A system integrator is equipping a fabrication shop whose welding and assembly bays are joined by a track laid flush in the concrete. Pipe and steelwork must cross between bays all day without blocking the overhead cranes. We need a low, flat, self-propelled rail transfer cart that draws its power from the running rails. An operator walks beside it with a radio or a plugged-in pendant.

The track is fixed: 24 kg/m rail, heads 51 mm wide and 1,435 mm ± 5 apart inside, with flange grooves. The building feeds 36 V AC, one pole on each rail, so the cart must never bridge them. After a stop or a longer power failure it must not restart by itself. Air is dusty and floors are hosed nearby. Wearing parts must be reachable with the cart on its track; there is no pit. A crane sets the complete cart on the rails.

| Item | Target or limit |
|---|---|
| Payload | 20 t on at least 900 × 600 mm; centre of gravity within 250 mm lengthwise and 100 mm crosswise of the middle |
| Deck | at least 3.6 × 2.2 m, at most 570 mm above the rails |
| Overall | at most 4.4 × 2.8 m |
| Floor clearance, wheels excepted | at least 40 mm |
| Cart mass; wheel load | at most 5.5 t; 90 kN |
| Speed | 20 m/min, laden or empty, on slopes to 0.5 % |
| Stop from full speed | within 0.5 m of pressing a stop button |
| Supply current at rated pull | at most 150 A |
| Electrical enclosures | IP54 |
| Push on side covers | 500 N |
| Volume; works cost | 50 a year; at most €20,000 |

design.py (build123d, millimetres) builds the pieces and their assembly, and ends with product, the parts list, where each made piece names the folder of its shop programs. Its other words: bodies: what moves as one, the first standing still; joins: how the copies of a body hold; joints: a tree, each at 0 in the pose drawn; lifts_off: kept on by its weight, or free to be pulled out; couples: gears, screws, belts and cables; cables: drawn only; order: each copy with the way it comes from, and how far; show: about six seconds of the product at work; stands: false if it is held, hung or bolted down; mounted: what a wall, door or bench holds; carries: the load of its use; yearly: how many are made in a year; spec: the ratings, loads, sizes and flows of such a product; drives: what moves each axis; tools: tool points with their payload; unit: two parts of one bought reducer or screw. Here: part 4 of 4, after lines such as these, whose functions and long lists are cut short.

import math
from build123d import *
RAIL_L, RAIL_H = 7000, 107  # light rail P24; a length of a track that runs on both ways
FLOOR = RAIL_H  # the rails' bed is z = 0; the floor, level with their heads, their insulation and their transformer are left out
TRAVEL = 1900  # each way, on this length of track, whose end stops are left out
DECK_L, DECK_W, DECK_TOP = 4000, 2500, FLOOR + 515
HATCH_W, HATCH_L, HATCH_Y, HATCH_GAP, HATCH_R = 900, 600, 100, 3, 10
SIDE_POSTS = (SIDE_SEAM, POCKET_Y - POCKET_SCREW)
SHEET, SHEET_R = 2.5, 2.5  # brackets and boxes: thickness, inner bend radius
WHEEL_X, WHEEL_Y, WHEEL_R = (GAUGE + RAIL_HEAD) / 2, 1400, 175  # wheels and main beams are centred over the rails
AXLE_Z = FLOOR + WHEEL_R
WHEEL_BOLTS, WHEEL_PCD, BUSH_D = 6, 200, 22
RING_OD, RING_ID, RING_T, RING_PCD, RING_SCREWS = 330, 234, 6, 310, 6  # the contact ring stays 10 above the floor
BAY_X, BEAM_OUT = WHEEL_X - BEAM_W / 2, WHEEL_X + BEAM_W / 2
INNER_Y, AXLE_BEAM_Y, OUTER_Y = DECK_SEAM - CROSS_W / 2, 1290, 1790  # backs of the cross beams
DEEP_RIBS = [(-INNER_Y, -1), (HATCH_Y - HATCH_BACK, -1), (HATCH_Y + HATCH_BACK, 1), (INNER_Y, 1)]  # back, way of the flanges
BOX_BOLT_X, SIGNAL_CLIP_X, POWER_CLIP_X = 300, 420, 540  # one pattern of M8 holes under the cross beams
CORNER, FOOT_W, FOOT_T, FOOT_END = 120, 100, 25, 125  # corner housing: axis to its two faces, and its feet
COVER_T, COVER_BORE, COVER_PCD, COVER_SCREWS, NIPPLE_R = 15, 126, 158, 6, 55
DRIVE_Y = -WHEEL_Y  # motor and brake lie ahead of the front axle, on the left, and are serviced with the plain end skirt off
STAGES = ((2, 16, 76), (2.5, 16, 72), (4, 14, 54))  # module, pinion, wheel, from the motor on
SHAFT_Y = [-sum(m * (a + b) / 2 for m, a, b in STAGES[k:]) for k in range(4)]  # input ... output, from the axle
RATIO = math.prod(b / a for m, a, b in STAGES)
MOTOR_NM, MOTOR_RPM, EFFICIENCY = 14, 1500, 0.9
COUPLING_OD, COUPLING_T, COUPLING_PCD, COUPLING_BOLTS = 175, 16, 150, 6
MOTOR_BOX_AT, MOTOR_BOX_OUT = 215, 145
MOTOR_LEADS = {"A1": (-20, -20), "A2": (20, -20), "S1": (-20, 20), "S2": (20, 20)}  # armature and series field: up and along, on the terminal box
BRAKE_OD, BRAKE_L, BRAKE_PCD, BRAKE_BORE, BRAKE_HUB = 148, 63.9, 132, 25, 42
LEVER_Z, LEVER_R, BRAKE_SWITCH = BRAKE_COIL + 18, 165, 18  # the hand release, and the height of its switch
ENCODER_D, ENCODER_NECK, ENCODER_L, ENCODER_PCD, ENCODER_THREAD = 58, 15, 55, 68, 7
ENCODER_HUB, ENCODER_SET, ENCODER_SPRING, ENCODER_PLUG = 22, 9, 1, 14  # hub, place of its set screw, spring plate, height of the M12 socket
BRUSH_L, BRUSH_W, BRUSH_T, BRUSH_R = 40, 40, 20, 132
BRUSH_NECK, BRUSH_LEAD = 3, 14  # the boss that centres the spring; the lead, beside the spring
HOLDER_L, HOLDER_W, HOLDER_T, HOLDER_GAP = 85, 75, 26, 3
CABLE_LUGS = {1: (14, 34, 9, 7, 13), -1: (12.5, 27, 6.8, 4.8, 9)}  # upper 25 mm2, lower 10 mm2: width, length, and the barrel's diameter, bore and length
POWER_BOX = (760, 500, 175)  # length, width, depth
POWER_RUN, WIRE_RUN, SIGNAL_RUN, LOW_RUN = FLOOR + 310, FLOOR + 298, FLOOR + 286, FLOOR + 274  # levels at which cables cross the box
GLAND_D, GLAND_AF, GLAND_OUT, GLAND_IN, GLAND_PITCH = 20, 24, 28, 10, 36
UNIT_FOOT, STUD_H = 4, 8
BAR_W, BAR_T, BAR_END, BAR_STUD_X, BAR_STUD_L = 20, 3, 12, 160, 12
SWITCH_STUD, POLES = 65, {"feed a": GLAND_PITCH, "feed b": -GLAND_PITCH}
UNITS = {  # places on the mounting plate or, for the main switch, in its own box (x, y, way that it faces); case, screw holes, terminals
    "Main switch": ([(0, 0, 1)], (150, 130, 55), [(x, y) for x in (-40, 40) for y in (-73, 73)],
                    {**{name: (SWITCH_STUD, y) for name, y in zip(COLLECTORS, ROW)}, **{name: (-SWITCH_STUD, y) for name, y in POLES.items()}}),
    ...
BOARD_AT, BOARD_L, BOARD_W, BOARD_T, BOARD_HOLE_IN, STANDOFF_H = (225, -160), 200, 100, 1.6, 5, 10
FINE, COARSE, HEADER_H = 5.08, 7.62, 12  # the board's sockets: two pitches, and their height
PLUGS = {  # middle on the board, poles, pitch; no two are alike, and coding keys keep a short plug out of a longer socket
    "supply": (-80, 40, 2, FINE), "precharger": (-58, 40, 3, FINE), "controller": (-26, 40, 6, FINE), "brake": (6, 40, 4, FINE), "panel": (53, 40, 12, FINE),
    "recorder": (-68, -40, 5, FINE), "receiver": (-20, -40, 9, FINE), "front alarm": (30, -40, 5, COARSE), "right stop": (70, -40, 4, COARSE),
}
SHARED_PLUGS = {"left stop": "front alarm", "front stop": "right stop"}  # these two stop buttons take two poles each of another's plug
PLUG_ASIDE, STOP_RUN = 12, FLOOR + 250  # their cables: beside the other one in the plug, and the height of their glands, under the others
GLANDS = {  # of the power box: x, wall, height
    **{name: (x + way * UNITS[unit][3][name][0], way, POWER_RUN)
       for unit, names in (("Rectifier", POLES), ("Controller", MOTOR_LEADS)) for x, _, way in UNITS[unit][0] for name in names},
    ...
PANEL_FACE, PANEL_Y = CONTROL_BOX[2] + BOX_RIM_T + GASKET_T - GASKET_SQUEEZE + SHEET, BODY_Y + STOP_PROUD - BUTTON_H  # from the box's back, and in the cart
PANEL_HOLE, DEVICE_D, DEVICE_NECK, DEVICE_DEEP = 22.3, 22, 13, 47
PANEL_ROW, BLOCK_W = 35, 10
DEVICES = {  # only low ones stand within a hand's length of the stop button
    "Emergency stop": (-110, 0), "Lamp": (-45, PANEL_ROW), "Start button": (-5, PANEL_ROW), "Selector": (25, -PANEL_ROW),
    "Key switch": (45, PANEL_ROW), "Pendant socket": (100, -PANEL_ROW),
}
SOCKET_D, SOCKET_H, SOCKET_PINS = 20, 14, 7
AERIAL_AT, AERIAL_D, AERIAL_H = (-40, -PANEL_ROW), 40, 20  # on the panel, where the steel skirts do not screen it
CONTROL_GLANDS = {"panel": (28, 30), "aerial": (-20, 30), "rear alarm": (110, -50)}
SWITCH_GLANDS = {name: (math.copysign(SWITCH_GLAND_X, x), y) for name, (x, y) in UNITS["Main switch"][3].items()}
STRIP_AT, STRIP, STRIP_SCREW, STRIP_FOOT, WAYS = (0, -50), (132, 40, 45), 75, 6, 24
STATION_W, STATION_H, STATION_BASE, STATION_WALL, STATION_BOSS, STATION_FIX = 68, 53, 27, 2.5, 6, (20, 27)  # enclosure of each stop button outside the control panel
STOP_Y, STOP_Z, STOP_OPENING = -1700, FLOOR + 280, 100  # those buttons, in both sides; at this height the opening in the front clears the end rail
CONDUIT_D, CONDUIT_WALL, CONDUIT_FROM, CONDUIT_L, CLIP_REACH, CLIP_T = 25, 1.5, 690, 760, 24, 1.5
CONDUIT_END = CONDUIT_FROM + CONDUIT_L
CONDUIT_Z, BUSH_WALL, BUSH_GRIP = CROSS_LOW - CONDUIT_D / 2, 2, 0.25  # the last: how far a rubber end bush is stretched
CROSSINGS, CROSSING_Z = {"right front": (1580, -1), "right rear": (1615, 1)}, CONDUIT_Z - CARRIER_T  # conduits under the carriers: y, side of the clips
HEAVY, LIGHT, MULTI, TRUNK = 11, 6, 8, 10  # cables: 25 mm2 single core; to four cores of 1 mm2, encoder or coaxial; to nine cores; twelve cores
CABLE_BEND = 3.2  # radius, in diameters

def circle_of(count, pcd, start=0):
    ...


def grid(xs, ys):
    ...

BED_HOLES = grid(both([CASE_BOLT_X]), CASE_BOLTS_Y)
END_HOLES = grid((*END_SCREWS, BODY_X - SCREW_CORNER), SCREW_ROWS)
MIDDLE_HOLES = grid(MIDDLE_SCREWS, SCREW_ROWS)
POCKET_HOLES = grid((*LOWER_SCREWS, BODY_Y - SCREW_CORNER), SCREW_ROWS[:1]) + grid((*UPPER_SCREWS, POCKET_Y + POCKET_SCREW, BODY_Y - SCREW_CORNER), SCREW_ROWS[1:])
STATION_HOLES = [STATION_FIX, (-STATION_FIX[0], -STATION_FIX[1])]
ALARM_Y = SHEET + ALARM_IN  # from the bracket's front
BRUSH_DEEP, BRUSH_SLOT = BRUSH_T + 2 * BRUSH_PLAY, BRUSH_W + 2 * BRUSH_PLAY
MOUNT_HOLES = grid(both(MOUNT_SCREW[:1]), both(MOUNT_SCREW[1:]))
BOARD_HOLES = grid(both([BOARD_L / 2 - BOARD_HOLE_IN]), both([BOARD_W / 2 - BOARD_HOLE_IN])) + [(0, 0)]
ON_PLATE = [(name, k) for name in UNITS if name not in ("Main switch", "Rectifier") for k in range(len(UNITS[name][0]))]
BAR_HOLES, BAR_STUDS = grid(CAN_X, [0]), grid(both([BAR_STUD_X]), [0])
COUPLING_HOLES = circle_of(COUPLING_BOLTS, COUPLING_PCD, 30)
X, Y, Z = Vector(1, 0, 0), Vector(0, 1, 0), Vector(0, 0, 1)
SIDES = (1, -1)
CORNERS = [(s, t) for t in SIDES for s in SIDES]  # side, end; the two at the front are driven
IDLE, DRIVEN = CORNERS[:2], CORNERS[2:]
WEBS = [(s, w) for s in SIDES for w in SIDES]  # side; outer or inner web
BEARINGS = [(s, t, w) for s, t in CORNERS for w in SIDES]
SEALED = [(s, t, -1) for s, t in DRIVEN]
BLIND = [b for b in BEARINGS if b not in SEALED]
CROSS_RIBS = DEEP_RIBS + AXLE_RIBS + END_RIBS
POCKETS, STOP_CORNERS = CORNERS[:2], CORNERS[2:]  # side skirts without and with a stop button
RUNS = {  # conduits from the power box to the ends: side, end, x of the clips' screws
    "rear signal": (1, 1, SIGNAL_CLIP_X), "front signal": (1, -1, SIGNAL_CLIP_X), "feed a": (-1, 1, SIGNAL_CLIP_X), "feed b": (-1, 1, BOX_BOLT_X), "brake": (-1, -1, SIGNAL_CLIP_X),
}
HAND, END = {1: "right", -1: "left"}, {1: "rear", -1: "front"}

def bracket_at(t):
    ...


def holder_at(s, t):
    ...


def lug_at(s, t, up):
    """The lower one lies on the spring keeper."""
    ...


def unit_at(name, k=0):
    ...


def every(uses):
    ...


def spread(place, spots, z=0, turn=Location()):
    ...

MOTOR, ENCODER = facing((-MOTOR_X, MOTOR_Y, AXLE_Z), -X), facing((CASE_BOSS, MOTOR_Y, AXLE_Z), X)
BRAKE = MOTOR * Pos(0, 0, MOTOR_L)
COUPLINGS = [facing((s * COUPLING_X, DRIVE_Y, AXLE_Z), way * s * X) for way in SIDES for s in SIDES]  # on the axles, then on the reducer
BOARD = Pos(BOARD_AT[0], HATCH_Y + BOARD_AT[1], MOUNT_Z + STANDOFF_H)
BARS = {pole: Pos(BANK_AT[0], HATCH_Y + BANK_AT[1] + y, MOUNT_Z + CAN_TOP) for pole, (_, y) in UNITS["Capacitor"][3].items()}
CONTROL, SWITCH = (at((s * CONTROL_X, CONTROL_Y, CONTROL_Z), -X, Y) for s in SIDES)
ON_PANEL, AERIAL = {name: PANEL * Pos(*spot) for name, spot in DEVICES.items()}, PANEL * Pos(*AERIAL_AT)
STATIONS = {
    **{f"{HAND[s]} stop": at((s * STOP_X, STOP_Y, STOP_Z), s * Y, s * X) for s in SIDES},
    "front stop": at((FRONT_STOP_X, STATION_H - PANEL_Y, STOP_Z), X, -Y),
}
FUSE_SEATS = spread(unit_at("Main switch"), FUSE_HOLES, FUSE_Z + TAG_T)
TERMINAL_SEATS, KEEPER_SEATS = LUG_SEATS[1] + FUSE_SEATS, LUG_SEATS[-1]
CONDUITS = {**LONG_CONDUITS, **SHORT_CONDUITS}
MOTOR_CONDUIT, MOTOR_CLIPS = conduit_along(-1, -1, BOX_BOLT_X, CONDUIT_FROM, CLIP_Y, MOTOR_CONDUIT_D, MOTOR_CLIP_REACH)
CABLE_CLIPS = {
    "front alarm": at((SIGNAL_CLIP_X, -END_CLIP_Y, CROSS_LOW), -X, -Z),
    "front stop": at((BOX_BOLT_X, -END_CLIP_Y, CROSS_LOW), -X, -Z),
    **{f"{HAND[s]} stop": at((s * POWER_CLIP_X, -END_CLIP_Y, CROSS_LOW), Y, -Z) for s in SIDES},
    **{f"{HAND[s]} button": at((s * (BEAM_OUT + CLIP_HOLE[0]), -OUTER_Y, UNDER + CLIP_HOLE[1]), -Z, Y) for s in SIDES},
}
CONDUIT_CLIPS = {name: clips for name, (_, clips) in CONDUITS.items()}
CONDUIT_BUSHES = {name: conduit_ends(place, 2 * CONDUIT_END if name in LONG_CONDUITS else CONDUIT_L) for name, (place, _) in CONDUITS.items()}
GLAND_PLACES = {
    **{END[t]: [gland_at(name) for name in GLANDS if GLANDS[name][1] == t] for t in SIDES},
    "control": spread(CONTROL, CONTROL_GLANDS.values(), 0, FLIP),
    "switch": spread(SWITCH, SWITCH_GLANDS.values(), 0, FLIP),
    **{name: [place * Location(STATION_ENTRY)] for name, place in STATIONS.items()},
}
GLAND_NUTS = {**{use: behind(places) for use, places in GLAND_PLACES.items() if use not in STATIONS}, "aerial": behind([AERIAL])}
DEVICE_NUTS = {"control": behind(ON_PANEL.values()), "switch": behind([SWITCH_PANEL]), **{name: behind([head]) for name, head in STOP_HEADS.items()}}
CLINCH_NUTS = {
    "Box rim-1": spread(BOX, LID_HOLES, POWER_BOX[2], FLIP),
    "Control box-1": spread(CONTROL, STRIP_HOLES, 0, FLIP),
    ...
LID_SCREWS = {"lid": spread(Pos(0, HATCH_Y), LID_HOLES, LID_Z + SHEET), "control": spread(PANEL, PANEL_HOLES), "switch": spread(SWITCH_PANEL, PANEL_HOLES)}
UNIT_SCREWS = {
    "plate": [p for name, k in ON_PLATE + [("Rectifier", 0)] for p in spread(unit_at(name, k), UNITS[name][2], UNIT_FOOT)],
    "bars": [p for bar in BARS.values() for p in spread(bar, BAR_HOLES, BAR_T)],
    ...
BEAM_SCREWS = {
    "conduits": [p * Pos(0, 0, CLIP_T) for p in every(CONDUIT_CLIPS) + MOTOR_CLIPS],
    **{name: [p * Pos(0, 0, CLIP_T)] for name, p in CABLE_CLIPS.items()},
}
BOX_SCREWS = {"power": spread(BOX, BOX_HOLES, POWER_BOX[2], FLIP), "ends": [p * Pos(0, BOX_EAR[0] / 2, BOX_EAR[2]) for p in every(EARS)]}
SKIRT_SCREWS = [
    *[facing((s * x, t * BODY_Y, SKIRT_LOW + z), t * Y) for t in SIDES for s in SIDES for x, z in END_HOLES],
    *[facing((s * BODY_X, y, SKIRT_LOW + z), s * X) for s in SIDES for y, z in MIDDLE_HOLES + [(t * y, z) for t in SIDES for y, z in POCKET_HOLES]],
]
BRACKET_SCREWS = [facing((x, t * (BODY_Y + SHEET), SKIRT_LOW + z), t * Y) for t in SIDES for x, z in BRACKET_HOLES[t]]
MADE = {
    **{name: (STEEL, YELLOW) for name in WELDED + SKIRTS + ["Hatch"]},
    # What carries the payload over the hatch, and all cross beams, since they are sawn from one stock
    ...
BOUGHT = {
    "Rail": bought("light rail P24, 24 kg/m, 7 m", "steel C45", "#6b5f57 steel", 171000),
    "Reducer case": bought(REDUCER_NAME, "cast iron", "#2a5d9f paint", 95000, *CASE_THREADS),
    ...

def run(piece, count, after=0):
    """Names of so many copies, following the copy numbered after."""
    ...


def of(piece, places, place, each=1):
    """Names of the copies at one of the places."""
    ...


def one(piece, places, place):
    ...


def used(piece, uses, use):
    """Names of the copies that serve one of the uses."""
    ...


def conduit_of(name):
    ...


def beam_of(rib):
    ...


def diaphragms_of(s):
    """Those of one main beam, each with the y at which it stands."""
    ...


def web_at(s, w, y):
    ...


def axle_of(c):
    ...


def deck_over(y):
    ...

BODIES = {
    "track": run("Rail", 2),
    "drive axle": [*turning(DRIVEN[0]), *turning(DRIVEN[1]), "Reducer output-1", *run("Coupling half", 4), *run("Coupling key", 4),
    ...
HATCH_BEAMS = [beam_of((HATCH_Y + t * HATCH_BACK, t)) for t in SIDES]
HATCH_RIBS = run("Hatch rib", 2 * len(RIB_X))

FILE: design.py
def welds():
    # MAG welds: fillets, and bevelled butts in the deck, the webs and the flush top corners; bevels and beads are not drawn
    for s in SIDES:
        top, fascia_side = one("Top flange", SIDES, s), one("Side fascia", SIDES, s)
        yield from ((name, other) for name, y in diaphragms_of(s) for other in (top, web_at(s, 1, y), web_at(s, -1, y)))
        yield from ((one("Bulkhead", CORNERS, (s, t)), one("Bottom flange", SIDES, s)) for t in SIDES)
        yield from ((top, deck) for deck in ("Deck centre-1", *run("Deck end", 2)))
        yield from ((fascia_side, other) for other in ("Deck centre-1", *run("Deck end", 2), *run("End fascia", 2), one("Upper side rail", SIDES, s)))
        yield from ((one("Hatch ledge", SIDES, s), other) for other in ("Deck centre-1", *HATCH_BEAMS))
        for w in SIDES:
            middle = one("Web middle", WEBS, (s, w))
            yield from ((middle, other) for other in (top, one("Bottom flange", SIDES, s)))
            for t in SIDES:
                web = one("Web end", BEARINGS, (s, t, w))
                seats = of("Bearing seat", BEARINGS, (s, t, w), 2)
                yield from ((web, other) for other in (middle, top, one("Bottom flange", SIDES, s), *seats, one("Seat rib", BEARINGS, (s, t, w))))
                yield seats[0], one("Seat rib", BEARINGS, (s, t, w))
        yield from ((beam_of(rib), web_at(s, -1, rib[0])) for rib in CROSS_RIBS)
        for name, (y, _) in zip(of("Outrigger", SIDES, s, len(DEEP_RIBS)), DEEP_RIBS):
            yield from ((name, other) for other in (one("Web middle", WEBS, (s, 1)), deck_over(y), fascia_side))
    yield from ((beam_of(rib), deck_over(rib[0])) for rib in CROSS_RIBS)
    yield from zip(run("Hatch bearer", 2), HATCH_BEAMS)
    for t, names in ((-1, ["Drive bed-1"]), (1, run("Conduit carrier", 2))):
        yield from ((name, beam_of((t * y, t))) for name in names for y in (AXLE_BEAM_Y, OUTER_Y))
    yield from ((name, deck_over(STOP_Y)) for name in run("Stop plate", len(STATIONS)))
    yield from ((rib, "Hatch-1") for rib in HATCH_RIBS)
    yield "Box rim-1", "Power box-1"
    yield from ((name, f"{box} box-1") for box in ("Control", "Switch") for name in (f"{box} rim-1", *run(f"{box} ear", 2)))
    for k, t in enumerate(SIDES):
        deck, fascia_end, upper, lower = one("Deck end", SIDES, t), one("End fascia", SIDES, t), f"End rail-{k + 1}", f"End rail-{k + 3}"
        post = f"Skirt post-{len(CORNERS) * len(SIDE_POSTS) + k + 1}"
        yield from ((deck, "Deck centre-1"), (fascia_end, deck), (upper, fascia_end), (post, upper), (post, lower))
        for s in SIDES:
            c, fascia_side, rail = (s, t), one("Side fascia", SIDES, s), one("Lower side rail", SIDES, s)
            for name in (one("Lifting lug", CORNERS, c), of("End outrigger", SIDES, s, 2)[k]):
                yield from ((name, other) for other in (one("Web end", BEARINGS, (s, t, 1)), deck, fascia_side))
            yield one("Brush hanger", CORNERS, c), one("Web end", BEARINGS, (s, t, -1))
            yield one("Cleat", CORNERS, c), fascia_side
            yield from ((one("Corner post", CORNERS, c), other) for other in (fascia_side, fascia_end, rail, lower))
            yield from ((name, other) for name in of("Skirt post", CORNERS, c, len(SIDE_POSTS)) for other in (rail, one("Upper side rail", SIDES, s)))


JOINS = [
    *[[a, b, "weld"] for a, b in welds()],
    *[[rib, bearer, "rests"] for rib in HATCH_RIBS for bearer in run("Hatch bearer", 2)],
    *[["Hatch-1", ledge, "rests"] for ledge in run("Hatch ledge", 2)],
    *[[one(piece, CORNERS, c), axle_of(c), "press"] for piece in ("Wheel hub", "Spacer") for c in CORNERS],
    *[[one("Bearing inner ring", BEARINGS, b), axle_of(b[:2]), "press"] for b in BEARINGS],
    *[[one("Circlip", BEARINGS, b), axle_of(b[:2]), "snap"] for b in BEARINGS],
    *[[one("Housing seal", BEARINGS, b), one("Bearing housing", BEARINGS, b), "press"] for b in BEARINGS],
    *[[one("Cover seal", SEALED, b), one("Seal cover", SEALED, b), "press"] for b in SEALED],
    *[[half, shaft, "press"] for half, shaft in zip(run("Coupling half", 4), (*run("Drive axle", 2), "Reducer output-1", "Reducer output-1"))],
    *[[nut, sheet, "press"] for sheet in CLINCH_NUTS for nut in used("Clinch nut", CLINCH_NUTS, sheet)],
    *[[stud, one("Bus bar", list(BARS), pole), "press"] for pole in BARS for stud in of("Bar stud", list(BARS), pole, len(BAR_STUDS))],
    *[[clip, conduit_of(name), "clamp"] for name in CONDUITS for clip in used("Conduit clip", CONDUIT_CLIPS, name)],
    *[[bush, conduit_of(name), "press"] for name in CONDUITS for bush in used("Conduit bush", CONDUIT_BUSHES, name)],
    *[[clip, "Motor conduit-1", "clamp"] for clip in run("Motor conduit clip", len(MOTOR_CLIPS))],
    *[[bush, "Motor conduit-1", "press"] for bush in run("Motor conduit bush", 2)],
    *[[gasket, lid, "glue"] for gasket, lid in (("Lid gasket-1", "Power box lid-1"), ("Panel gasket-1", "Control panel-1"), ("Panel gasket-2", "Switch panel-1"))],
]


# ================================================================ product: order of assembly
def put(names, way, travel):
    return {"put": [names] if isinstance(names, str) else names, "from": list(way), "travel": travel}


def from_below(names, aside, drop=300):
    """Up beside their place, and then into it."""
    return {"put": [names] if isinstance(names, str) else names, "path": [list(aside), [0, 0, -drop]]}


def group(name, first, *steps):
    return {"group": name, "steps": [{"put": [first] if isinstance(first, str) else first}, *steps]}


def called(s, t, w=None):
    """A corner, or one side of its wheel, in words."""
    return f"{HAND[s]} {END[t]}" + {None: "", 1: " outer", -1: " inner"}[w]


def beam_group(s):
    """The bottom flange closes the box only when the diaphragms are welded to both webs."""
    steps = [put([name for name, _ in diaphragms_of(s)], -Z, 100)]
    for w in SIDES:
        steps += [put(one("Web middle", WEBS, (s, w)), s * w * X, 100), put([one("Web end", BEARINGS, (s, t, w)) for t in SIDES], s * w * X, 100)]
    return group(f"{HAND[s]} main beam", one("Top flange", SIDES, s), *steps, put(one("Bottom flange", SIDES, s), -Z, 100))


def frame_steps():
    steps = [put(one("Deck end", SIDES, t), t * Y, 100) for t in SIDES]
    steps += [put(names, -Z, 200) for names in ([beam_of(rib) for rib in CROSS_RIBS], run("Hatch ledge", 2), run("Hatch bearer", 2))]
    steps += [put(f"@{HAND[s]} main beam", s * X, 700) for s in SIDES]
    for s in SIDES:
        ribs = of("Outrigger", SIDES, s, len(DEEP_RIBS)) + of("End outrigger", SIDES, s, 2) + [one("Lifting lug", CORNERS, (s, t)) for t in SIDES]
        steps += [put(ribs, s * X, 400), put(one("Side fascia", SIDES, s), s * X, 100)]
    steps += [put(one("End fascia", SIDES, t), t * Y, 100) for t in SIDES]
    return steps + [put(names, -Z, 400) for names in (
        ["Drive bed-1", *run("Conduit carrier", 2), *run("Stop plate", len(STATIONS)), *run("Corner post", 4), *run("Cleat", 4), *run("Upper side rail", 2)], run("End rail", 2),
        run("Skirt post", len(CORNERS) * len(SIDE_POSTS) + 2), run("Lower side rail", 2), run("End rail", 2, 2))]


def seat_steps():
    """On the finished frame, all in one jig; the box girders are plugged after this last heat."""
    steps = [put(run("Bearing seat", 2 * len(BEARINGS)), -Z, 350)]
    steps += [from_below([one("Seat rib", BEARINGS, (s, t, w)) for t in SIDES], s * w * 60 * X, 450) for s, w in WEBS]
    return [*steps, put(run("Brush hanger", len(CORNERS)), -Z, 450), *[from_below([one("Vent plug", CORNERS, (s, t)) for s in SIDES], t * 40 * Y) for t in SIDES]]


def wheel_groups(c):
    out, washers = c[0] * X, of("Insulating washer", CORNERS, c, 2)
    parts = [washers[:1], *[of(piece, CORNERS, c, each) for piece, each in (("Insulating sleeve", 1), ("Wheel rim", 1), ("Insulating bush", WHEEL_BOLTS))], washers[1:],
             *[of(piece, CORNERS, c, each) for piece, each in (("Clamp ring", 1), ("Wheel screw", WHEEL_BOLTS), ("Contact ring", 1), ("Ring screw", RING_SCREWS))]]
    groups = [group(f"{called(*c)} wheel", one("Wheel hub", CORNERS, c), *[put(names, -out, 120) for names in parts])]
    steps = [put(one("Wheel key", CORNERS, c), Z, 40), put(f"@{called(*c)} wheel", out, 210), put(one("Spacer", CORNERS, c), out, 100)]
    for w in SIDES:
        b, way = (*c, w), w * out
        travel = 450 if b in SEALED else 120
        groups.append(group(f"{called(*b)} housing", one("Bearing housing", BEARINGS, b), put(one("Housing seal", BEARINGS, b), way, 90)))
        if b in SEALED:
            groups.append(group(f"{called(*b)} cover", one("Seal cover", SEALED, b), put(one("Cover seal", SEALED, b), way, 20)))
        steps += [put(names, way, travel) for names in (
            f"@{called(*b)} housing", [one("Bearing outer ring", BEARINGS, b), one("Bearing inner ring", BEARINGS, b)], one("Circlip", BEARINGS, b),
            f"@{called(*b)} cover" if b in SEALED else one("Blind cover", BLIND, b))]
        steps.append(put(of("Cover screw", BEARINGS, b, COVER_SCREWS) + of("Grease nipple", BEARINGS, b), way, 50))
    if c in DRIVEN:
        steps += [put(one("Coupling key", DRIVEN, c), Z, 40), put(one("Coupling half", DRIVEN, c), -out, 120)]
    return [*groups, group(f"{called(*c)} wheel unit", axle_of(c), *steps)]


def wheel_unit_steps(c):
    steps = [from_below(of("Housing shim", BEARINGS, (*c, w), 2), c[0] * w * (FOOT_W + 5) * X) for w in SIDES]
    steps.append(from_below(f"@{called(*c)} wheel unit", (0, c[1] * 3, -3), 400))
    for piece in ("Housing washer", "Housing screw"):
        outer, inner = (of(piece, BEARINGS, (*c, w), 4) for w in SIDES)
        steps += [put(outer[:2] + inner[:2], -Z, 60), put(outer[2:] + inner[2:], c[1] * Y, 60)]
    return steps


def brush_group(c):
    return group(f"{called(*c)} collector", one("Brush holder", CORNERS, c), put(one("Brush insulator", CORNERS, c), c[1] * Y, 40),
                 *[put(of(piece, CORNERS, c, 2), c[1] * Y, 40) for piece in ("Holder washer", "Holder screw")])


def collector_steps(c):
    """The empty holder is set to its ring; the brush then goes in from behind, as at every change."""
    back, k = -c[0] * X, CORNERS.index(c)
    steps = [put(f"@{called(*c)} collector", -Z, 350), *[put(of(piece, CORNERS, c, 2), c[1] * Y, 40) for piece in ("Insulator washer", "Insulator screw")]]
    steps += [from_below(one(piece, CORNERS, c), back * (HOLDER_L + 10), 200) for piece in ("Carbon brush", "Brush spring", "Spring keeper")]
    return steps + [put(names, back, 30) for names in (
        [one(piece, CORNERS, c) for piece in ("Cable lug", "Brush lug")], [f"Spring washer-{k + after + 1}" for after in (0, len(KEEPER_SEATS))],
        [one(piece, CORNERS, c) for piece in ("Terminal screw", "Keeper screw")])]


def coupling_steps(s):
    """Screws and nuts come up from below, before and behind the shaft."""
    for piece, places, way, travel in (("Coupling screw", COUPLINGS[:2], s * X, 50), ("Coupling nut", COUPLINGS[2:], -s * X, 20)):
        holes = spread(places[SIDES.index(s)], COUPLING_HOLES)
        for t in SIDES:
            names = [name for name, hole in zip(of(piece, SIDES, s, COUPLING_BOLTS), holes) if t * (hole.position.Y - DRIVE_Y) > 0]
            yield {"put": names, "path": [list(way * travel), [0, t * 70, 0], [0, 0, -300]]}


def gland_steps(use, way):
    return [put(used(piece, GLAND_PLACES, use), way, 20) for piece in ("Gland washer", "Gland")]


def end_box_group(use, unit, *more):
    box, rim, ears = f"{use.title()} box-1", f"{use.title()} rim-1", run(f"{use.title()} ear", 2)
    return group(f"{use} box", box, put(rim, Y, 20), *[put(ear, w * X, 50) for ear, w in zip(ears, SIDES)],
                 *[put(used("Clinch nut", CLINCH_NUTS, sheet), -Y, 10) for sheet in (box, rim)], *gland_steps(use, -Y),
                 put([*used("Gland nut", GLAND_NUTS, use), unit], Y, 170), put(used("Unit screw", UNIT_SCREWS, use), Y, 170), *more)


def conduit_group(name):
    bushes = zip(used("Conduit bush", CONDUIT_BUSHES, name), CONDUIT_BUSHES[name])
    return group(f"{name} conduit", conduit_of(name), *[put(bush, Plane(place).z_dir, 20) for bush, place in bushes])


DRIVE_GROUPS = [
    group("brake motor", ["Motor stator-1", "Motor rotor-1"], put(["Brake body-1", "Brake plate-1", "Brake disc-1"], -X, 80), put(run("Brake screw", 3), -X, 100)),
    group("drive", ["Reducer case-1", "Reducer input-1", "Reducer second shaft-1", "Reducer third shaft-1", "Reducer output-1"],
          put(run("Coupling key", 2, 2), Z, 40), put("Coupling half-3", X, 120), put("Coupling half-4", -X, 120),
          put("@brake motor", -X, 120), put(run("Motor screw", 4), -X, 50), put(run("Reducer shim", 2), Z, 20),
          put(["Encoder body-1", "Encoder hub-1"], X, 60), put(run("Encoder screw", 2), X, 80), put("Encoder set screw-1", -Y, 40)),
]
STUDS = len(BARS) * len(BAR_STUDS)
BOX_GROUPS = [
    *[group(f"{pole} bar", one("Bus bar", list(BARS), pole), put(of("Bar stud", list(BARS), pole, len(BAR_STUDS)), -Z, 20)) for pole in BARS],
    group("switchgear", "Mounting plate-1",
          put(["Heat sink-1", *[f"{name}-{k + 1}" for name, k in ON_PLATE], *run("Standoff", len(BOARD_HOLES))], Z, 100),
          put(["Rectifier-1", "Relay board-1", *run("Sink screw", 2)], Z, 100), put(used("Unit screw", UNIT_SCREWS, "plate") + run("Board screw", len(BOARD_HOLES)), Z, 100),
          *[put(f"@{pole} bar", Z, 30) for pole in BARS], put(used("Unit screw", UNIT_SCREWS, "bars") + run("Stud nut", STUDS), Z, 30)),
    group("power box", "Power box-1", put("Box rim-1", Z, 20), put(used("Clinch nut", CLINCH_NUTS, "Box rim-1"), -Z, 10), put("@switchgear", Z, 200),
          put(run("Skirt screw", len(MOUNT_HOLES), len(SKIRT_SCREWS + BRACKET_SCREWS)), -Z, 30),
          *[step for t in SIDES for step in (*gland_steps(END[t], t * Y), put(used("Gland nut", GLAND_NUTS, END[t]), -t * Y, 20))]),
    group("lid", "Power box lid-1", put("Lid gasket-1", -Z, 20)),
    end_box_group("control", "Terminal strip-1"),
    end_box_group("switch", "Main switch-1", put(run("Fuse", len(POLES)), Y, 120),
                  put(run("Spring washer", len(FUSE_SEATS), 2 * len(CORNERS)), Y, 120), put(run("Terminal screw", len(FUSE_SEATS), len(CORNERS)), Y, 120)),
    group("control panel", "Control panel-1", put("Panel gasket-1", -Y, 20), put([f"{name}-1" for name in (*DEVICES, "Aerial")], Y, 60), put("Pendant cap-1", Y, 30),
          put(used("Device nut", DEVICE_NUTS, "control") + used("Gland nut", GLAND_NUTS, "aerial"), -Y, 60),
          put([f"{name} contacts-1" for name in ("Stop", "Key", "Start", "Selector")], -Y, 20)),
    group("switch panel", "Switch panel-1", put("Panel gasket-2", -Y, 20), put("Switch handle-1", Y, 30), put(used("Device nut", DEVICE_NUTS, "switch"), -Y, 30)),
    *[group(f"{name} base", f"Station base-{k + 1}", *gland_steps(name, -Z)) for k, name in enumerate(STATIONS)],
    *[group(f"{name} lid", f"Station lid-{k + 1}", put(f"Emergency stop-{k + 2}", Plane(place).z_dir, 30),
            put(used("Device nut", DEVICE_NUTS, name), -Plane(place).z_dir, 40), put(f"Stop contacts-{k + 2}", -Plane(place).z_dir, 40))
      for k, (name, place) in enumerate(STATIONS.items())],
    *[conduit_group(name) for name in CONDUITS],
    group("motor conduit", "Motor conduit-1", *[put(bush, t * Y, 20) for bush, t in zip(run("Motor conduit bush", 2), SIDES)]),
    *[group(f"{END[t]} alarm skirt", skirt, put(one("Alarm bracket", SIDES, t), t * Y, 100),
            put(run("Skirt screw", 2, len(SKIRT_SCREWS) + 2 * k), t * Y, 20), put(of("Bracket nut", SIDES, t, 2), -t * Y, 20),
            put([one("Alarm base", SIDES, t), one("Alarm lens", SIDES, t)], Z, 220), put(used("Unit screw", UNIT_SCREWS, END[t]), -Z, 30))
      for k, (t, skirt) in enumerate(zip(SIDES, ("Panel skirt-1", "Window skirt-1")))],
]


def fitting_steps():
    steps = [step for c in CORNERS for step in wheel_unit_steps(c)]
    steps += [put("@drive", -Z, 400), put(run("Reducer bolt", len(BED_HOLES)), -Z, 60)]
    steps += [step for s in SIDES for step in coupling_steps(s)]
    steps += [step for c in CORNERS for step in collector_steps(c)]
    steps += [put("@power box", -Z, 400), put(used("Box screw", BOX_SCREWS, "power"), -Z, 30)]
    steps += [{"put": [f"@{use} box"], "path": [[0, 0, -10], [0, 260, 0]]} for use in ("control", "switch")]
    return steps + [put(used("Box screw", BOX_SCREWS, "ends"), -Z, 30)]


def conduit_steps():
    clips = run("Conduit clip", len(every(CONDUIT_CLIPS))) + run("Motor conduit clip", len(MOTOR_CLIPS))
    return [*[put(f"@{name} conduit", -Z, 350) for name in (*CONDUITS, "motor")], put(clips, -Z, 350), put(used("Beam screw", BEAM_SCREWS, "conduits"), -Z, 30)]


def cable_clip_steps():
    """They go on over their cables."""
    return [put(names, Plane(place).z_dir, 30) for use, place in CABLE_CLIPS.items()
            for names in (one("Cable clip", list(CABLE_CLIPS), use), used("Beam screw", BEAM_SCREWS, use))]

def closing_steps():
    per_end, per_side = 2 * len(END_HOLES), len(MIDDLE_HOLES) + 2 * len(POCKET_HOLES)
    steps = [step for use in ("control", "switch") for step in (put(f"@{use} panel", Y, 200), put(used("Lid screw", LID_SCREWS, use), Y, 30))]
    for k, (name, place) in enumerate(STATIONS.items()):
        screws = run("Station screw", len(STATION_HOLES), k * len(STATION_HOLES))
        steps += [put(names, Plane(place).z_dir, 120) for names in (f"@{name} base", screws, f"@{name} lid")]
    for k, s in enumerate(SIDES):
        pockets = [one("Pocket skirt", POCKETS, (s, 1)), one("Stop skirt", STOP_CORNERS, (s, -1))]
        steps += [put([one("Middle skirt", SIDES, s), *pockets], s * X, 50), put(run("Skirt screw", per_side, 2 * per_end + k * per_side), s * X, 30)]
    for k, (t, skirt) in enumerate(zip(SIDES, ("Switch skirt-1", "End skirt-1"))):
        steps += [put(skirt, t * Y, 50), put(f"@{END[t]} alarm skirt", t * Y, 120), put(run("Skirt screw", per_end, k * per_end), t * Y, 30)]
    return steps + [put("@lid", Z, 200), put(used("Lid screw", LID_SCREWS, "lid"), Z, 200), put("@hatch", Z, 150)]


ORDER = [
    *[beam_group(s) for s in SIDES], *[g for c in CORNERS for g in wheel_groups(c)], *DRIVE_GROUPS, *[brush_group(c) for c in CORNERS], *BOX_GROUPS,
    group("hatch", "Hatch-1", put(HATCH_RIBS, -Z, 20)),
    group("cart", "Deck centre-1", *frame_steps(), *seat_steps(), *conduit_steps(), *fitting_steps(), *cable_clip_steps(), *closing_steps()),
    {"put": run("Rail", 2)}, put("@cart", Z, 200),
]


# ================================================================ product: cables
def cable(d, finish, *corners, bend=CABLE_BEND):
    """Straight runs between corners, each turned with the least bend radius."""
    points = [Vector(c) for c in corners]
    ways = [(b - a).normalized() for a, b in zip(points, points[1:])]
    through = [(points[0], ways[0])]
    for corner, before, after in zip(points[1:], ways, ways[1:]):
        lead = bend * d * math.tan(math.radians(max(before.get_angle(after), 20)) / 2)
        through += [(corner - before * lead, before), (corner + after * lead, after)]
    through.append((points[-1], ways[-1]))
    return {"d": d, "finish": finish, "through": [["frame", [round(v, 2) for v in p], [round(v, 4) for v in way]] for p, way in through]}


def terminal(name, which):
    return (unit_at(name) * Pos(*UNITS[name][3][which], UNITS[name][1][2] + STUD_H)).position


def bar_stud(pole, end):
    return (BARS[pole] * Pos(end * BAR_STUD_X, 0, BAR_STUD_L)).position


def plug(name):
    return (BOARD * Pos(*PLUGS[name][:2], BOARD_T + HEADER_H)).position


def rise(point, level):
    return [point, Vector(point.X, point.Y, level)]


def link(d, finish, start, end, level):
    return cable(d, finish, *rise(start, level), *rise(end, level)[::-1])


def out_of_box(start, name, turn_y=None):
    """Up from a terminal, across the box to the line of a gland, and out through it."""
    x, t, level = GLANDS[name]
    across = [] if turn_y is None else [(x, HATCH_Y + turn_y, level)]
    return [*rise(start, level), *across, (x, HATCH_Y + t * (POWER_BOX[1] / 2 + 100), level)]


def along_conduit(name, leave_y, aside=0):
    s, t, clip_x = RUNS[name]
    x = s * (clip_x - CLIP_REACH) + aside
    return [(x, t * (CONDUIT_FROM - 70), CONDUIT_Z), (x, t * leave_y, CONDUIT_Z)]


def in_box(box, *points):
    return [(box * Pos(p)).position for p in points]


def into_switch_box(name):
    """Through its gland, and round on to its terminal."""
    gland, stud = SWITCH_GLANDS[name], UNITS["Main switch"][3][name]
    return [*in_box(SWITCH, (*gland, -70), (*gland, 105), (*stud, 105)), terminal("Main switch", name)]


def barrel(s, t, up):
    width, length, d, *_ = CABLE_LUGS[up]
    return (lug_at(s, t, up) * Pos(length - width / 2, 0, d / 2)).position


def collector_cable(s, t):
    """The front ones run back through the long conduits, and the right ones across under the carriers."""
    name, lug, x = called(s, t), barrel(s, t, 1), s * (POWER_CLIP_X - CLIP_REACH)
    turn, leave, end = t * CROSSINGS["right rear"][0], CONDUIT_END + 45, into_switch_box(name)
    way = [lug, (lug.X, turn, lug.Z)]
    if t < 0:
        way += [(x, turn, CONDUIT_Z), (x, leave, CONDUIT_Z)]
    if s > 0:
        y = CROSSINGS[name][0]
        way += [(x, y, CROSSING_Z), (-CONDUIT_L / 2 - 40, y, CROSSING_Z), (end[0].X, y, end[0].Z)]
    elif t < 0:
        way += [(x, leave, end[0].Z), (x, leave + 100, end[0].Z)]
    return cable(HEAVY, BLACK, *way, *end)


def brush_lead(s, t):
    """Beside the spring and out of the open guide, in a loop that lets the brush wear."""
    lug = barrel(s, t, -1)
    brush, back = (p + BRUSH_LEAD * Z for p in in_box(holder_at(s, t), *[(x, 0, -BRUSH_DEEP / 2) for x in (HOLDER_GAP - BRUSH_L, -HOLDER_L - 40)]))
    return cable(4, "copper", brush, *rise(back, lug.Z - 25), *rise(lug, lug.Z - 25)[::-1])


def feed_cable(name):
    return cable(HEAVY, BLACK, *out_of_box(terminal("Rectifier", name), name), *along_conduit(name, 1650), *into_switch_box(name))


def through_clip(name, way):
    middle = (CABLE_CLIPS[name] * Pos(CLIP_REACH, 0, LIGHT / 2)).position
    return [middle - 40 * way, middle + 40 * way]


def alarm_cable(t):
    """It hangs in a loop behind the alarm, long enough to take the skirt off."""
    base = (bracket_at(t) * Pos(0, ALARM_Y)).position
    if t > 0:
        x, y = CONTROL_GLANDS["rear alarm"]
        way = in_box(CONTROL, (STRIP[0] / 2, y, 40), (x, y, 40), (x, y, -65))
    else:
        near, far = through_clip("front alarm", -Y)
        way = [*out_of_box(plug("front alarm"), "front alarm"), *along_conduit("front signal", 1550), near + 30 * Y, far]
    return cable(LIGHT, GREY, *way, (base.X, way[-1].Y, base.Z - 60), *rise(base, base.Z - 60)[::-1])


def from_stop_plug(name):
    """From a stop button's poles on the relay board out of the power box."""
    start = plug(SHARED_PLUGS[name]) - PLUG_ASIDE * X if name in SHARED_PLUGS else plug(name)
    return out_of_box(start, name)


def into_station(name):
    """Up through the gland to the contact block."""
    return in_box(STATIONS[name], *[(0, y, STATION_BASE / 2) for y in (-100, -19)])


def side_stop_cable(s):
    """Under the tail of the main beam, well ahead of the wheel, and up into the enclosure."""
    name = f"{HAND[s]} stop"
    beam, rib = through_clip(name, s * X), through_clip(f"{HAND[s]} button", s * X)
    across = [] if s > 0 else [(-330, -420, STOP_RUN)]  # the left one passes under the motor's cables
    under = [(s * x, rib[0].Y, beam[1].Z) for x in (WHEEL_X - 50, BEAM_OUT + 30)]
    turn = rib[1] + s * 20 * X
    below, block = into_station(name)
    return cable(LIGHT, GREY, *from_stop_plug(name), *across, *along_conduit("front signal" if s > 0 else "brake", 1550, LIGHT + 1),
                 *beam, *under, rib[0], turn, (turn.X, STOP_Y, below.Z), below, block)


def front_stop_cable():
    """It lies under the others in their conduit, and comes down behind its plate."""
    near, far = through_clip("front stop", -Y)
    below, block = into_station("front stop")
    inside = [Vector(p) - (LIGHT + 1) * Z for p in along_conduit("front signal", 1550)]
    return cable(LIGHT, GREY, *from_stop_plug("front stop"), *inside, near + 30 * Y, far, (far.X, far.Y, below.Z), below, block)


def panel_cable():
    x, y = CONTROL_GLANDS["panel"]
    inside = in_box(CONTROL, (x, y, -70), (x, y, 40), (x, STRIP_AT[1] + STRIP[1] / 2, 40))
    return cable(TRUNK, GREY, *out_of_box(plug("panel"), "panel", -50), *along_conduit("rear signal", 1650, -4), *inside)


def aerial_cable():
    """With a loop in the control box, long enough to take the panel off."""
    (x, y), (u, v) = CONTROL_GLANDS["aerial"], AERIAL_AT
    inside = in_box(CONTROL, (x, y, -70), (x, y, 25), (u - 100, y + 25, 50), (u - 100, v - 25, 90), (u, v, 115), (u, v, PANEL_FACE - GLAND_IN))
    return cable(LIGHT, BLACK, *out_of_box(terminal("Receiver", "aerial"), "aerial", BOARD_AT[1]), *along_conduit("rear signal", 1650, 5), *inside)


def motor_cable(lead):
    """The four lie two by two in their conduit, and come down between the coupling and the terminal box."""
    up, along = MOTOR_LEADS[lead]
    gland = (MOTOR * Pos(up, MOTOR_BOX_OUT, MOTOR_BOX_AT + along)).position
    x, _, z = MOTOR_CONDUIT.position + Vector(-math.copysign(1, along), 0, math.copysign(1, up)) * (HEAVY / 2 + 1)
    down = gland.Y + (60 if up > 0 else 90)
    return cable(HEAVY, RED if lead.startswith("A") else BLACK, *out_of_box(terminal("Controller", lead), lead),
                 (x, 70 - CONDUIT_FROM, z), (x, down, z), (gland.X, down, gland.Z), gland)


def brake_cable():
    """Two cores for the coil, and two for the switch of the hand release."""
    socket = (BRAKE * Pos(BRAKE_OD / 2 + BRAKE_SWITCH, 0, LEVER_Z)).position
    return cable(LIGHT, GREY, *out_of_box(plug("brake"), "brake", -125), *along_conduit("brake", 1550), *rise(socket, CONDUIT_Z)[::-1])


def encoder_cable():
    socket, behind_it = in_box(ENCODER, *[(0, 0, ENCODER_L + ENCODER_PLUG + z) for z in (0, 80)])
    start = terminal("Controller", "encoder")
    return cable(LIGHT, GREY, *out_of_box(start, "encoder", start.Y - HATCH_Y), *along_conduit("front signal", 1550, -LIGHT - 1), *rise(behind_it, CONDUIT_Z)[::-1], socket)


def panel_wires():
    """From the ways of the terminal strip, each in a loop, to the terminals on the backs of the devices; the last two ways are the alarm's."""
    pins = {"Lamp": [(-5, 0), (5, 0)], "Pendant socket": circle_of(SOCKET_PINS, 12), "Selector": grid((-BLOCK_W, 0, BLOCK_W), (-14, 14))}
    backs = [(place * Pos(u, v, -DEVICE_DEEP)).position for name, place in ON_PANEL.items() for u, v in pins.get(name, [(0, -14), (0, 14)])]
    ways = in_box(CONTROL, *[((k + 0.5 - WAYS / 2) * STRIP[0] / WAYS, STRIP_AT[1], SHEET + STRIP[2]) for k in range(WAYS)])
    return [cable(2, "blue plastic", a, a + 10 * Y, (a + b) / 2 + 65 * Z, b - 10 * Y, b) for a, b in zip(ways, backs)]


BLACK, RED, GREY = "black rubber", "red rubber", "grey plastic"

# Supply rails, all of extra-low voltage and insulated from the frame, so nothing is earthed
#   36 V AC, 115 A at rated pull and twice that for seconds: running rails > rims > contact rings > four brushes > main switch and its two 125 A fuses,
#     in the switch box > the two "feed" cables > 200 A rectifier; with the main switch locked off, the power box is dead once buffer and capacitors have run down
#   40 to 50 V DC, 62 A at rated pull: rectifier > 200 A contactor > bus bars > 200 A controller; the six capacitors on the bars carry up to 16 A of ripple each
#     the precharger fills them through 2.2 ohms before it pulls in the contactor, bleeds them when it is off, and refuses a start if the contactor has welded
#   24 V DC, 6 A, of which 2.7 A are used: rectifier's AC terminals > 10 A control fuse > converter > buffer > relay board, fused at 5 A
#     the buffer keeps hold relay, contactor, brake and radio in for 1.5 s, so the cart coasts over grit or a rail joint and drives on;
#     the controller pauses under 24 V, which leaves the capacitors charged
# Loads and inputs
#   motor, 0 to 36 V, 72 A rated and 145 A peak: controller, by the cables A1 and A2 to the armature and S1 and S2 to the field, which it reverses
#   encoder: fed and read by the controller, by the "encoder" cable. It holds 1500 rpm, 20 m/min, at any load up to the rated, and a fifth of that for "slow";
#     at 1650 rpm, or with current and no pulses, it cuts the motor and opens its run contact, so the run relay drops and the brake closes
#   stop loop, in series before the board's hold relay: key switch, rear stop button, pendant's stop button or the cap, right, left and front stop buttons, the brake's hand release
#     and the radio's stop contact, by the "panel", "brake", "receiver" and three "stop" cables; opening it takes the supply from contactor, controller and brake
#   precharger with the contactor's coil, 0.5 A, and lamp: the hold relay, which the start button of the panel, the radio or the pendant pulls in while that loop is shut
#   brake, 1.7 A, and both alarms: from the hold relay through the run relay, by the "brake", "front alarm" and "panel" cables
#   selector: feeds the start, forward, reverse and slow contacts of either radio or pendant, and for the pendant bridges the radio's stop contact
#   recorder: 24 V, run and direction from the board
# A sheathed cable is drawn to the middle of its plug or terminal block, without its single cores, and only the collectors' lugs are drawn
CABLES = [
    *[c for corner in CORNERS for c in (collector_cable(*corner), brush_lead(*corner))],
    *[feed_cable(name) for name in POLES],
    link(HEAVY, RED, terminal("Rectifier", "plus"), terminal("Contactor", "in"), POWER_RUN),
    link(HEAVY, RED, terminal("Contactor", "out"), bar_stud("plus", 1), POWER_RUN),
    link(HEAVY, BLACK, terminal("Rectifier", "minus"), bar_stud("minus", 1), POWER_RUN),
    link(HEAVY, RED, bar_stud("plus", -1), terminal("Controller", "plus"), POWER_RUN),
    link(HEAVY, BLACK, bar_stud("minus", -1), terminal("Controller", "minus"), POWER_RUN),
    *[motor_cable(lead) for lead in MOTOR_LEADS],
    link(4, RED, terminal("Contactor", "in"), terminal("Precharger", "in"), LOW_RUN),
    link(4, RED, terminal("Contactor", "out"), terminal("Precharger", "out"), LOW_RUN),
    link(3, BLACK, bar_stud("minus", -1), terminal("Precharger", "minus"), WIRE_RUN),
    link(LIGHT, GREY, terminal("Precharger", "coil"), terminal("Contactor", "coil"), SIGNAL_RUN),
    link(3, BLACK, terminal("Rectifier", "feed b"), terminal("Control fuse", "in"), LOW_RUN),
    link(3, BLACK, terminal("Control fuse", "out"), terminal("Converter", "in b"), LOW_RUN),
    link(3, BLACK, terminal("Rectifier", "feed a"), terminal("Converter", "in a"), SIGNAL_RUN),
    link(LIGHT, GREY, terminal("Converter", "out"), terminal("Buffer", "in"), LOW_RUN),
    link(LIGHT, GREY, terminal("Buffer", "out"), plug("supply"), LOW_RUN),
    link(LIGHT, GREY, plug("precharger"), terminal("Precharger", "signals"), WIRE_RUN),
    link(MULTI, GREY, plug("recorder"), terminal("Recorder", "signals"), SIGNAL_RUN),
    link(MULTI, GREY, plug("controller"), terminal("Controller", "signals"), WIRE_RUN),
    link(MULTI, GREY, plug("receiver"), terminal("Receiver", "signals"), WIRE_RUN),
    brake_cable(),
    encoder_cable(),
    *[alarm_cable(t) for t in SIDES],
    *[side_stop_cable(s) for s in SIDES],
    front_stop_cable(),
    panel_cable(),
    aerial_cable(),
    *panel_wires(),
]

AXLE_NM = round(MOTOR_NM * RATIO * EFFICIENCY, -1)
AXLE_SPEED = round(6 * MOTOR_RPM / RATIO)  # degrees a second: 20 m/min at the treads, held by the controller and its encoder
PAYLOAD_KG = 20000
SHAFT_NAMES = [("motor", "Reducer input-1"), ("second shaft", "Reducer second shaft-1"), ("third shaft", "Reducer third shaft-1"), ("drive axle", "Reducer output-1")]
EVERY_COPY = [name for step in ORDER for inner in step.get("steps", [step]) for name in inner["put"] if not name.startswith("@")]
ON_FRAME = [name for name in EVERY_COPY if not any(name in body for body in BODIES.values())]

product = {
    "name": "Rail transfer cart, 20 t, low-voltage rail supply",
    "yearly": 50,
    "pieces": {**{name: {"folder": name.lower().replace(" ", "_"), "material": material, "finish": finish} for name, (material, finish) in MADE.items()}, **BOUGHT},
    # The sprung brushes slide in their holders as they wear, and buttons, key, handles and brake plate move: all count as frame here
    "bodies": {**BODIES, "frame": ON_FRAME},
    "joins": JOINS,
    "joints": [
        {"name": "travel", "type": "slide", "on": "track", "moves": "frame", "at": [0, 0, FLOOR], "axis": [0, 1, 0], "range": [-TRAVEL, TRAVEL], "lifts_off": True},
        *[{"name": name, "type": "hinge", "on": "frame", "moves": name, "at": [0, DRIVE_Y + y, AXLE_Z], "axis": [1, 0, 0]} for (name, _), y in zip(SHAFT_NAMES, SHAFT_Y)],
        *[{"name": name, "type": "hinge", "on": "frame", "moves": name, "at": [s * WHEEL_X, t * WHEEL_Y, AXLE_Z], "axis": [1, 0, 0]}
          for name, (s, t) in zip(("right idle wheel", "left idle wheel"), IDLE)],
    ],
    # These are listed from the travel back to the motor; in truth the motor turns the axle, and the cart's weight presses the wheels on the rails
    "couples": [
        {"follows": "drive axle", "drive": "travel", "between": ["Wheel rim-3", "Rail-1"], "friction": True},
        {"follows": "right idle wheel", "drive": "travel", "between": ["Wheel rim-1", "Rail-1"], "friction": True},
        {"follows": "left idle wheel", "drive": "travel", "between": ["Wheel rim-2", "Rail-2"], "friction": True},
        *[{"follows": fast, "drive": slow, "ratio": -wheel / pinion, "between": [a, b], "unit": True}
          for (fast, a), (slow, b), (_, pinion, wheel) in zip(SHAFT_NAMES, SHAFT_NAMES[1:], STAGES)][::-1],
    ],
    "drives": [{"joint": "travel", "by": ["Motor stator-1", "Motor rotor-1"], "rated": round(AXLE_NM / WHEEL_R * 1000, -2), "peak": round(2 * AXLE_NM / WHEEL_R * 1000, -2),
                "speed": round(math.radians(AXLE_SPEED) * WHEEL_R), "brake": True}],
    "tools": [{"on": "Hatch-1", "at": [0, 0, DECK_TOP], "payload_kg": PAYLOAD_KG}],
    "carries": [{"on": ["Deck centre-1", *run("Deck end", 2), "Hatch-1"], "newtons": 9.81 * PAYLOAD_KG}],
    "cables": CABLES,
    "order": ORDER,
    "stands": False,
    "mounted": run("Rail", 2),
    "show": [{"light": True, "seconds": 0.5}, {"move": {"travel": -950}, "seconds": 3, "steady": True},
             {"move": {"travel": -950}, "seconds": 0.5}, {"move": {"travel": 0}, "seconds": 3, "steady": True}],
    "spec": {"grams": 4600000 + 342000, "size": [DECK_W, RAIL_L, DECK_TOP], "volts": 36, "watts": 2600},
}
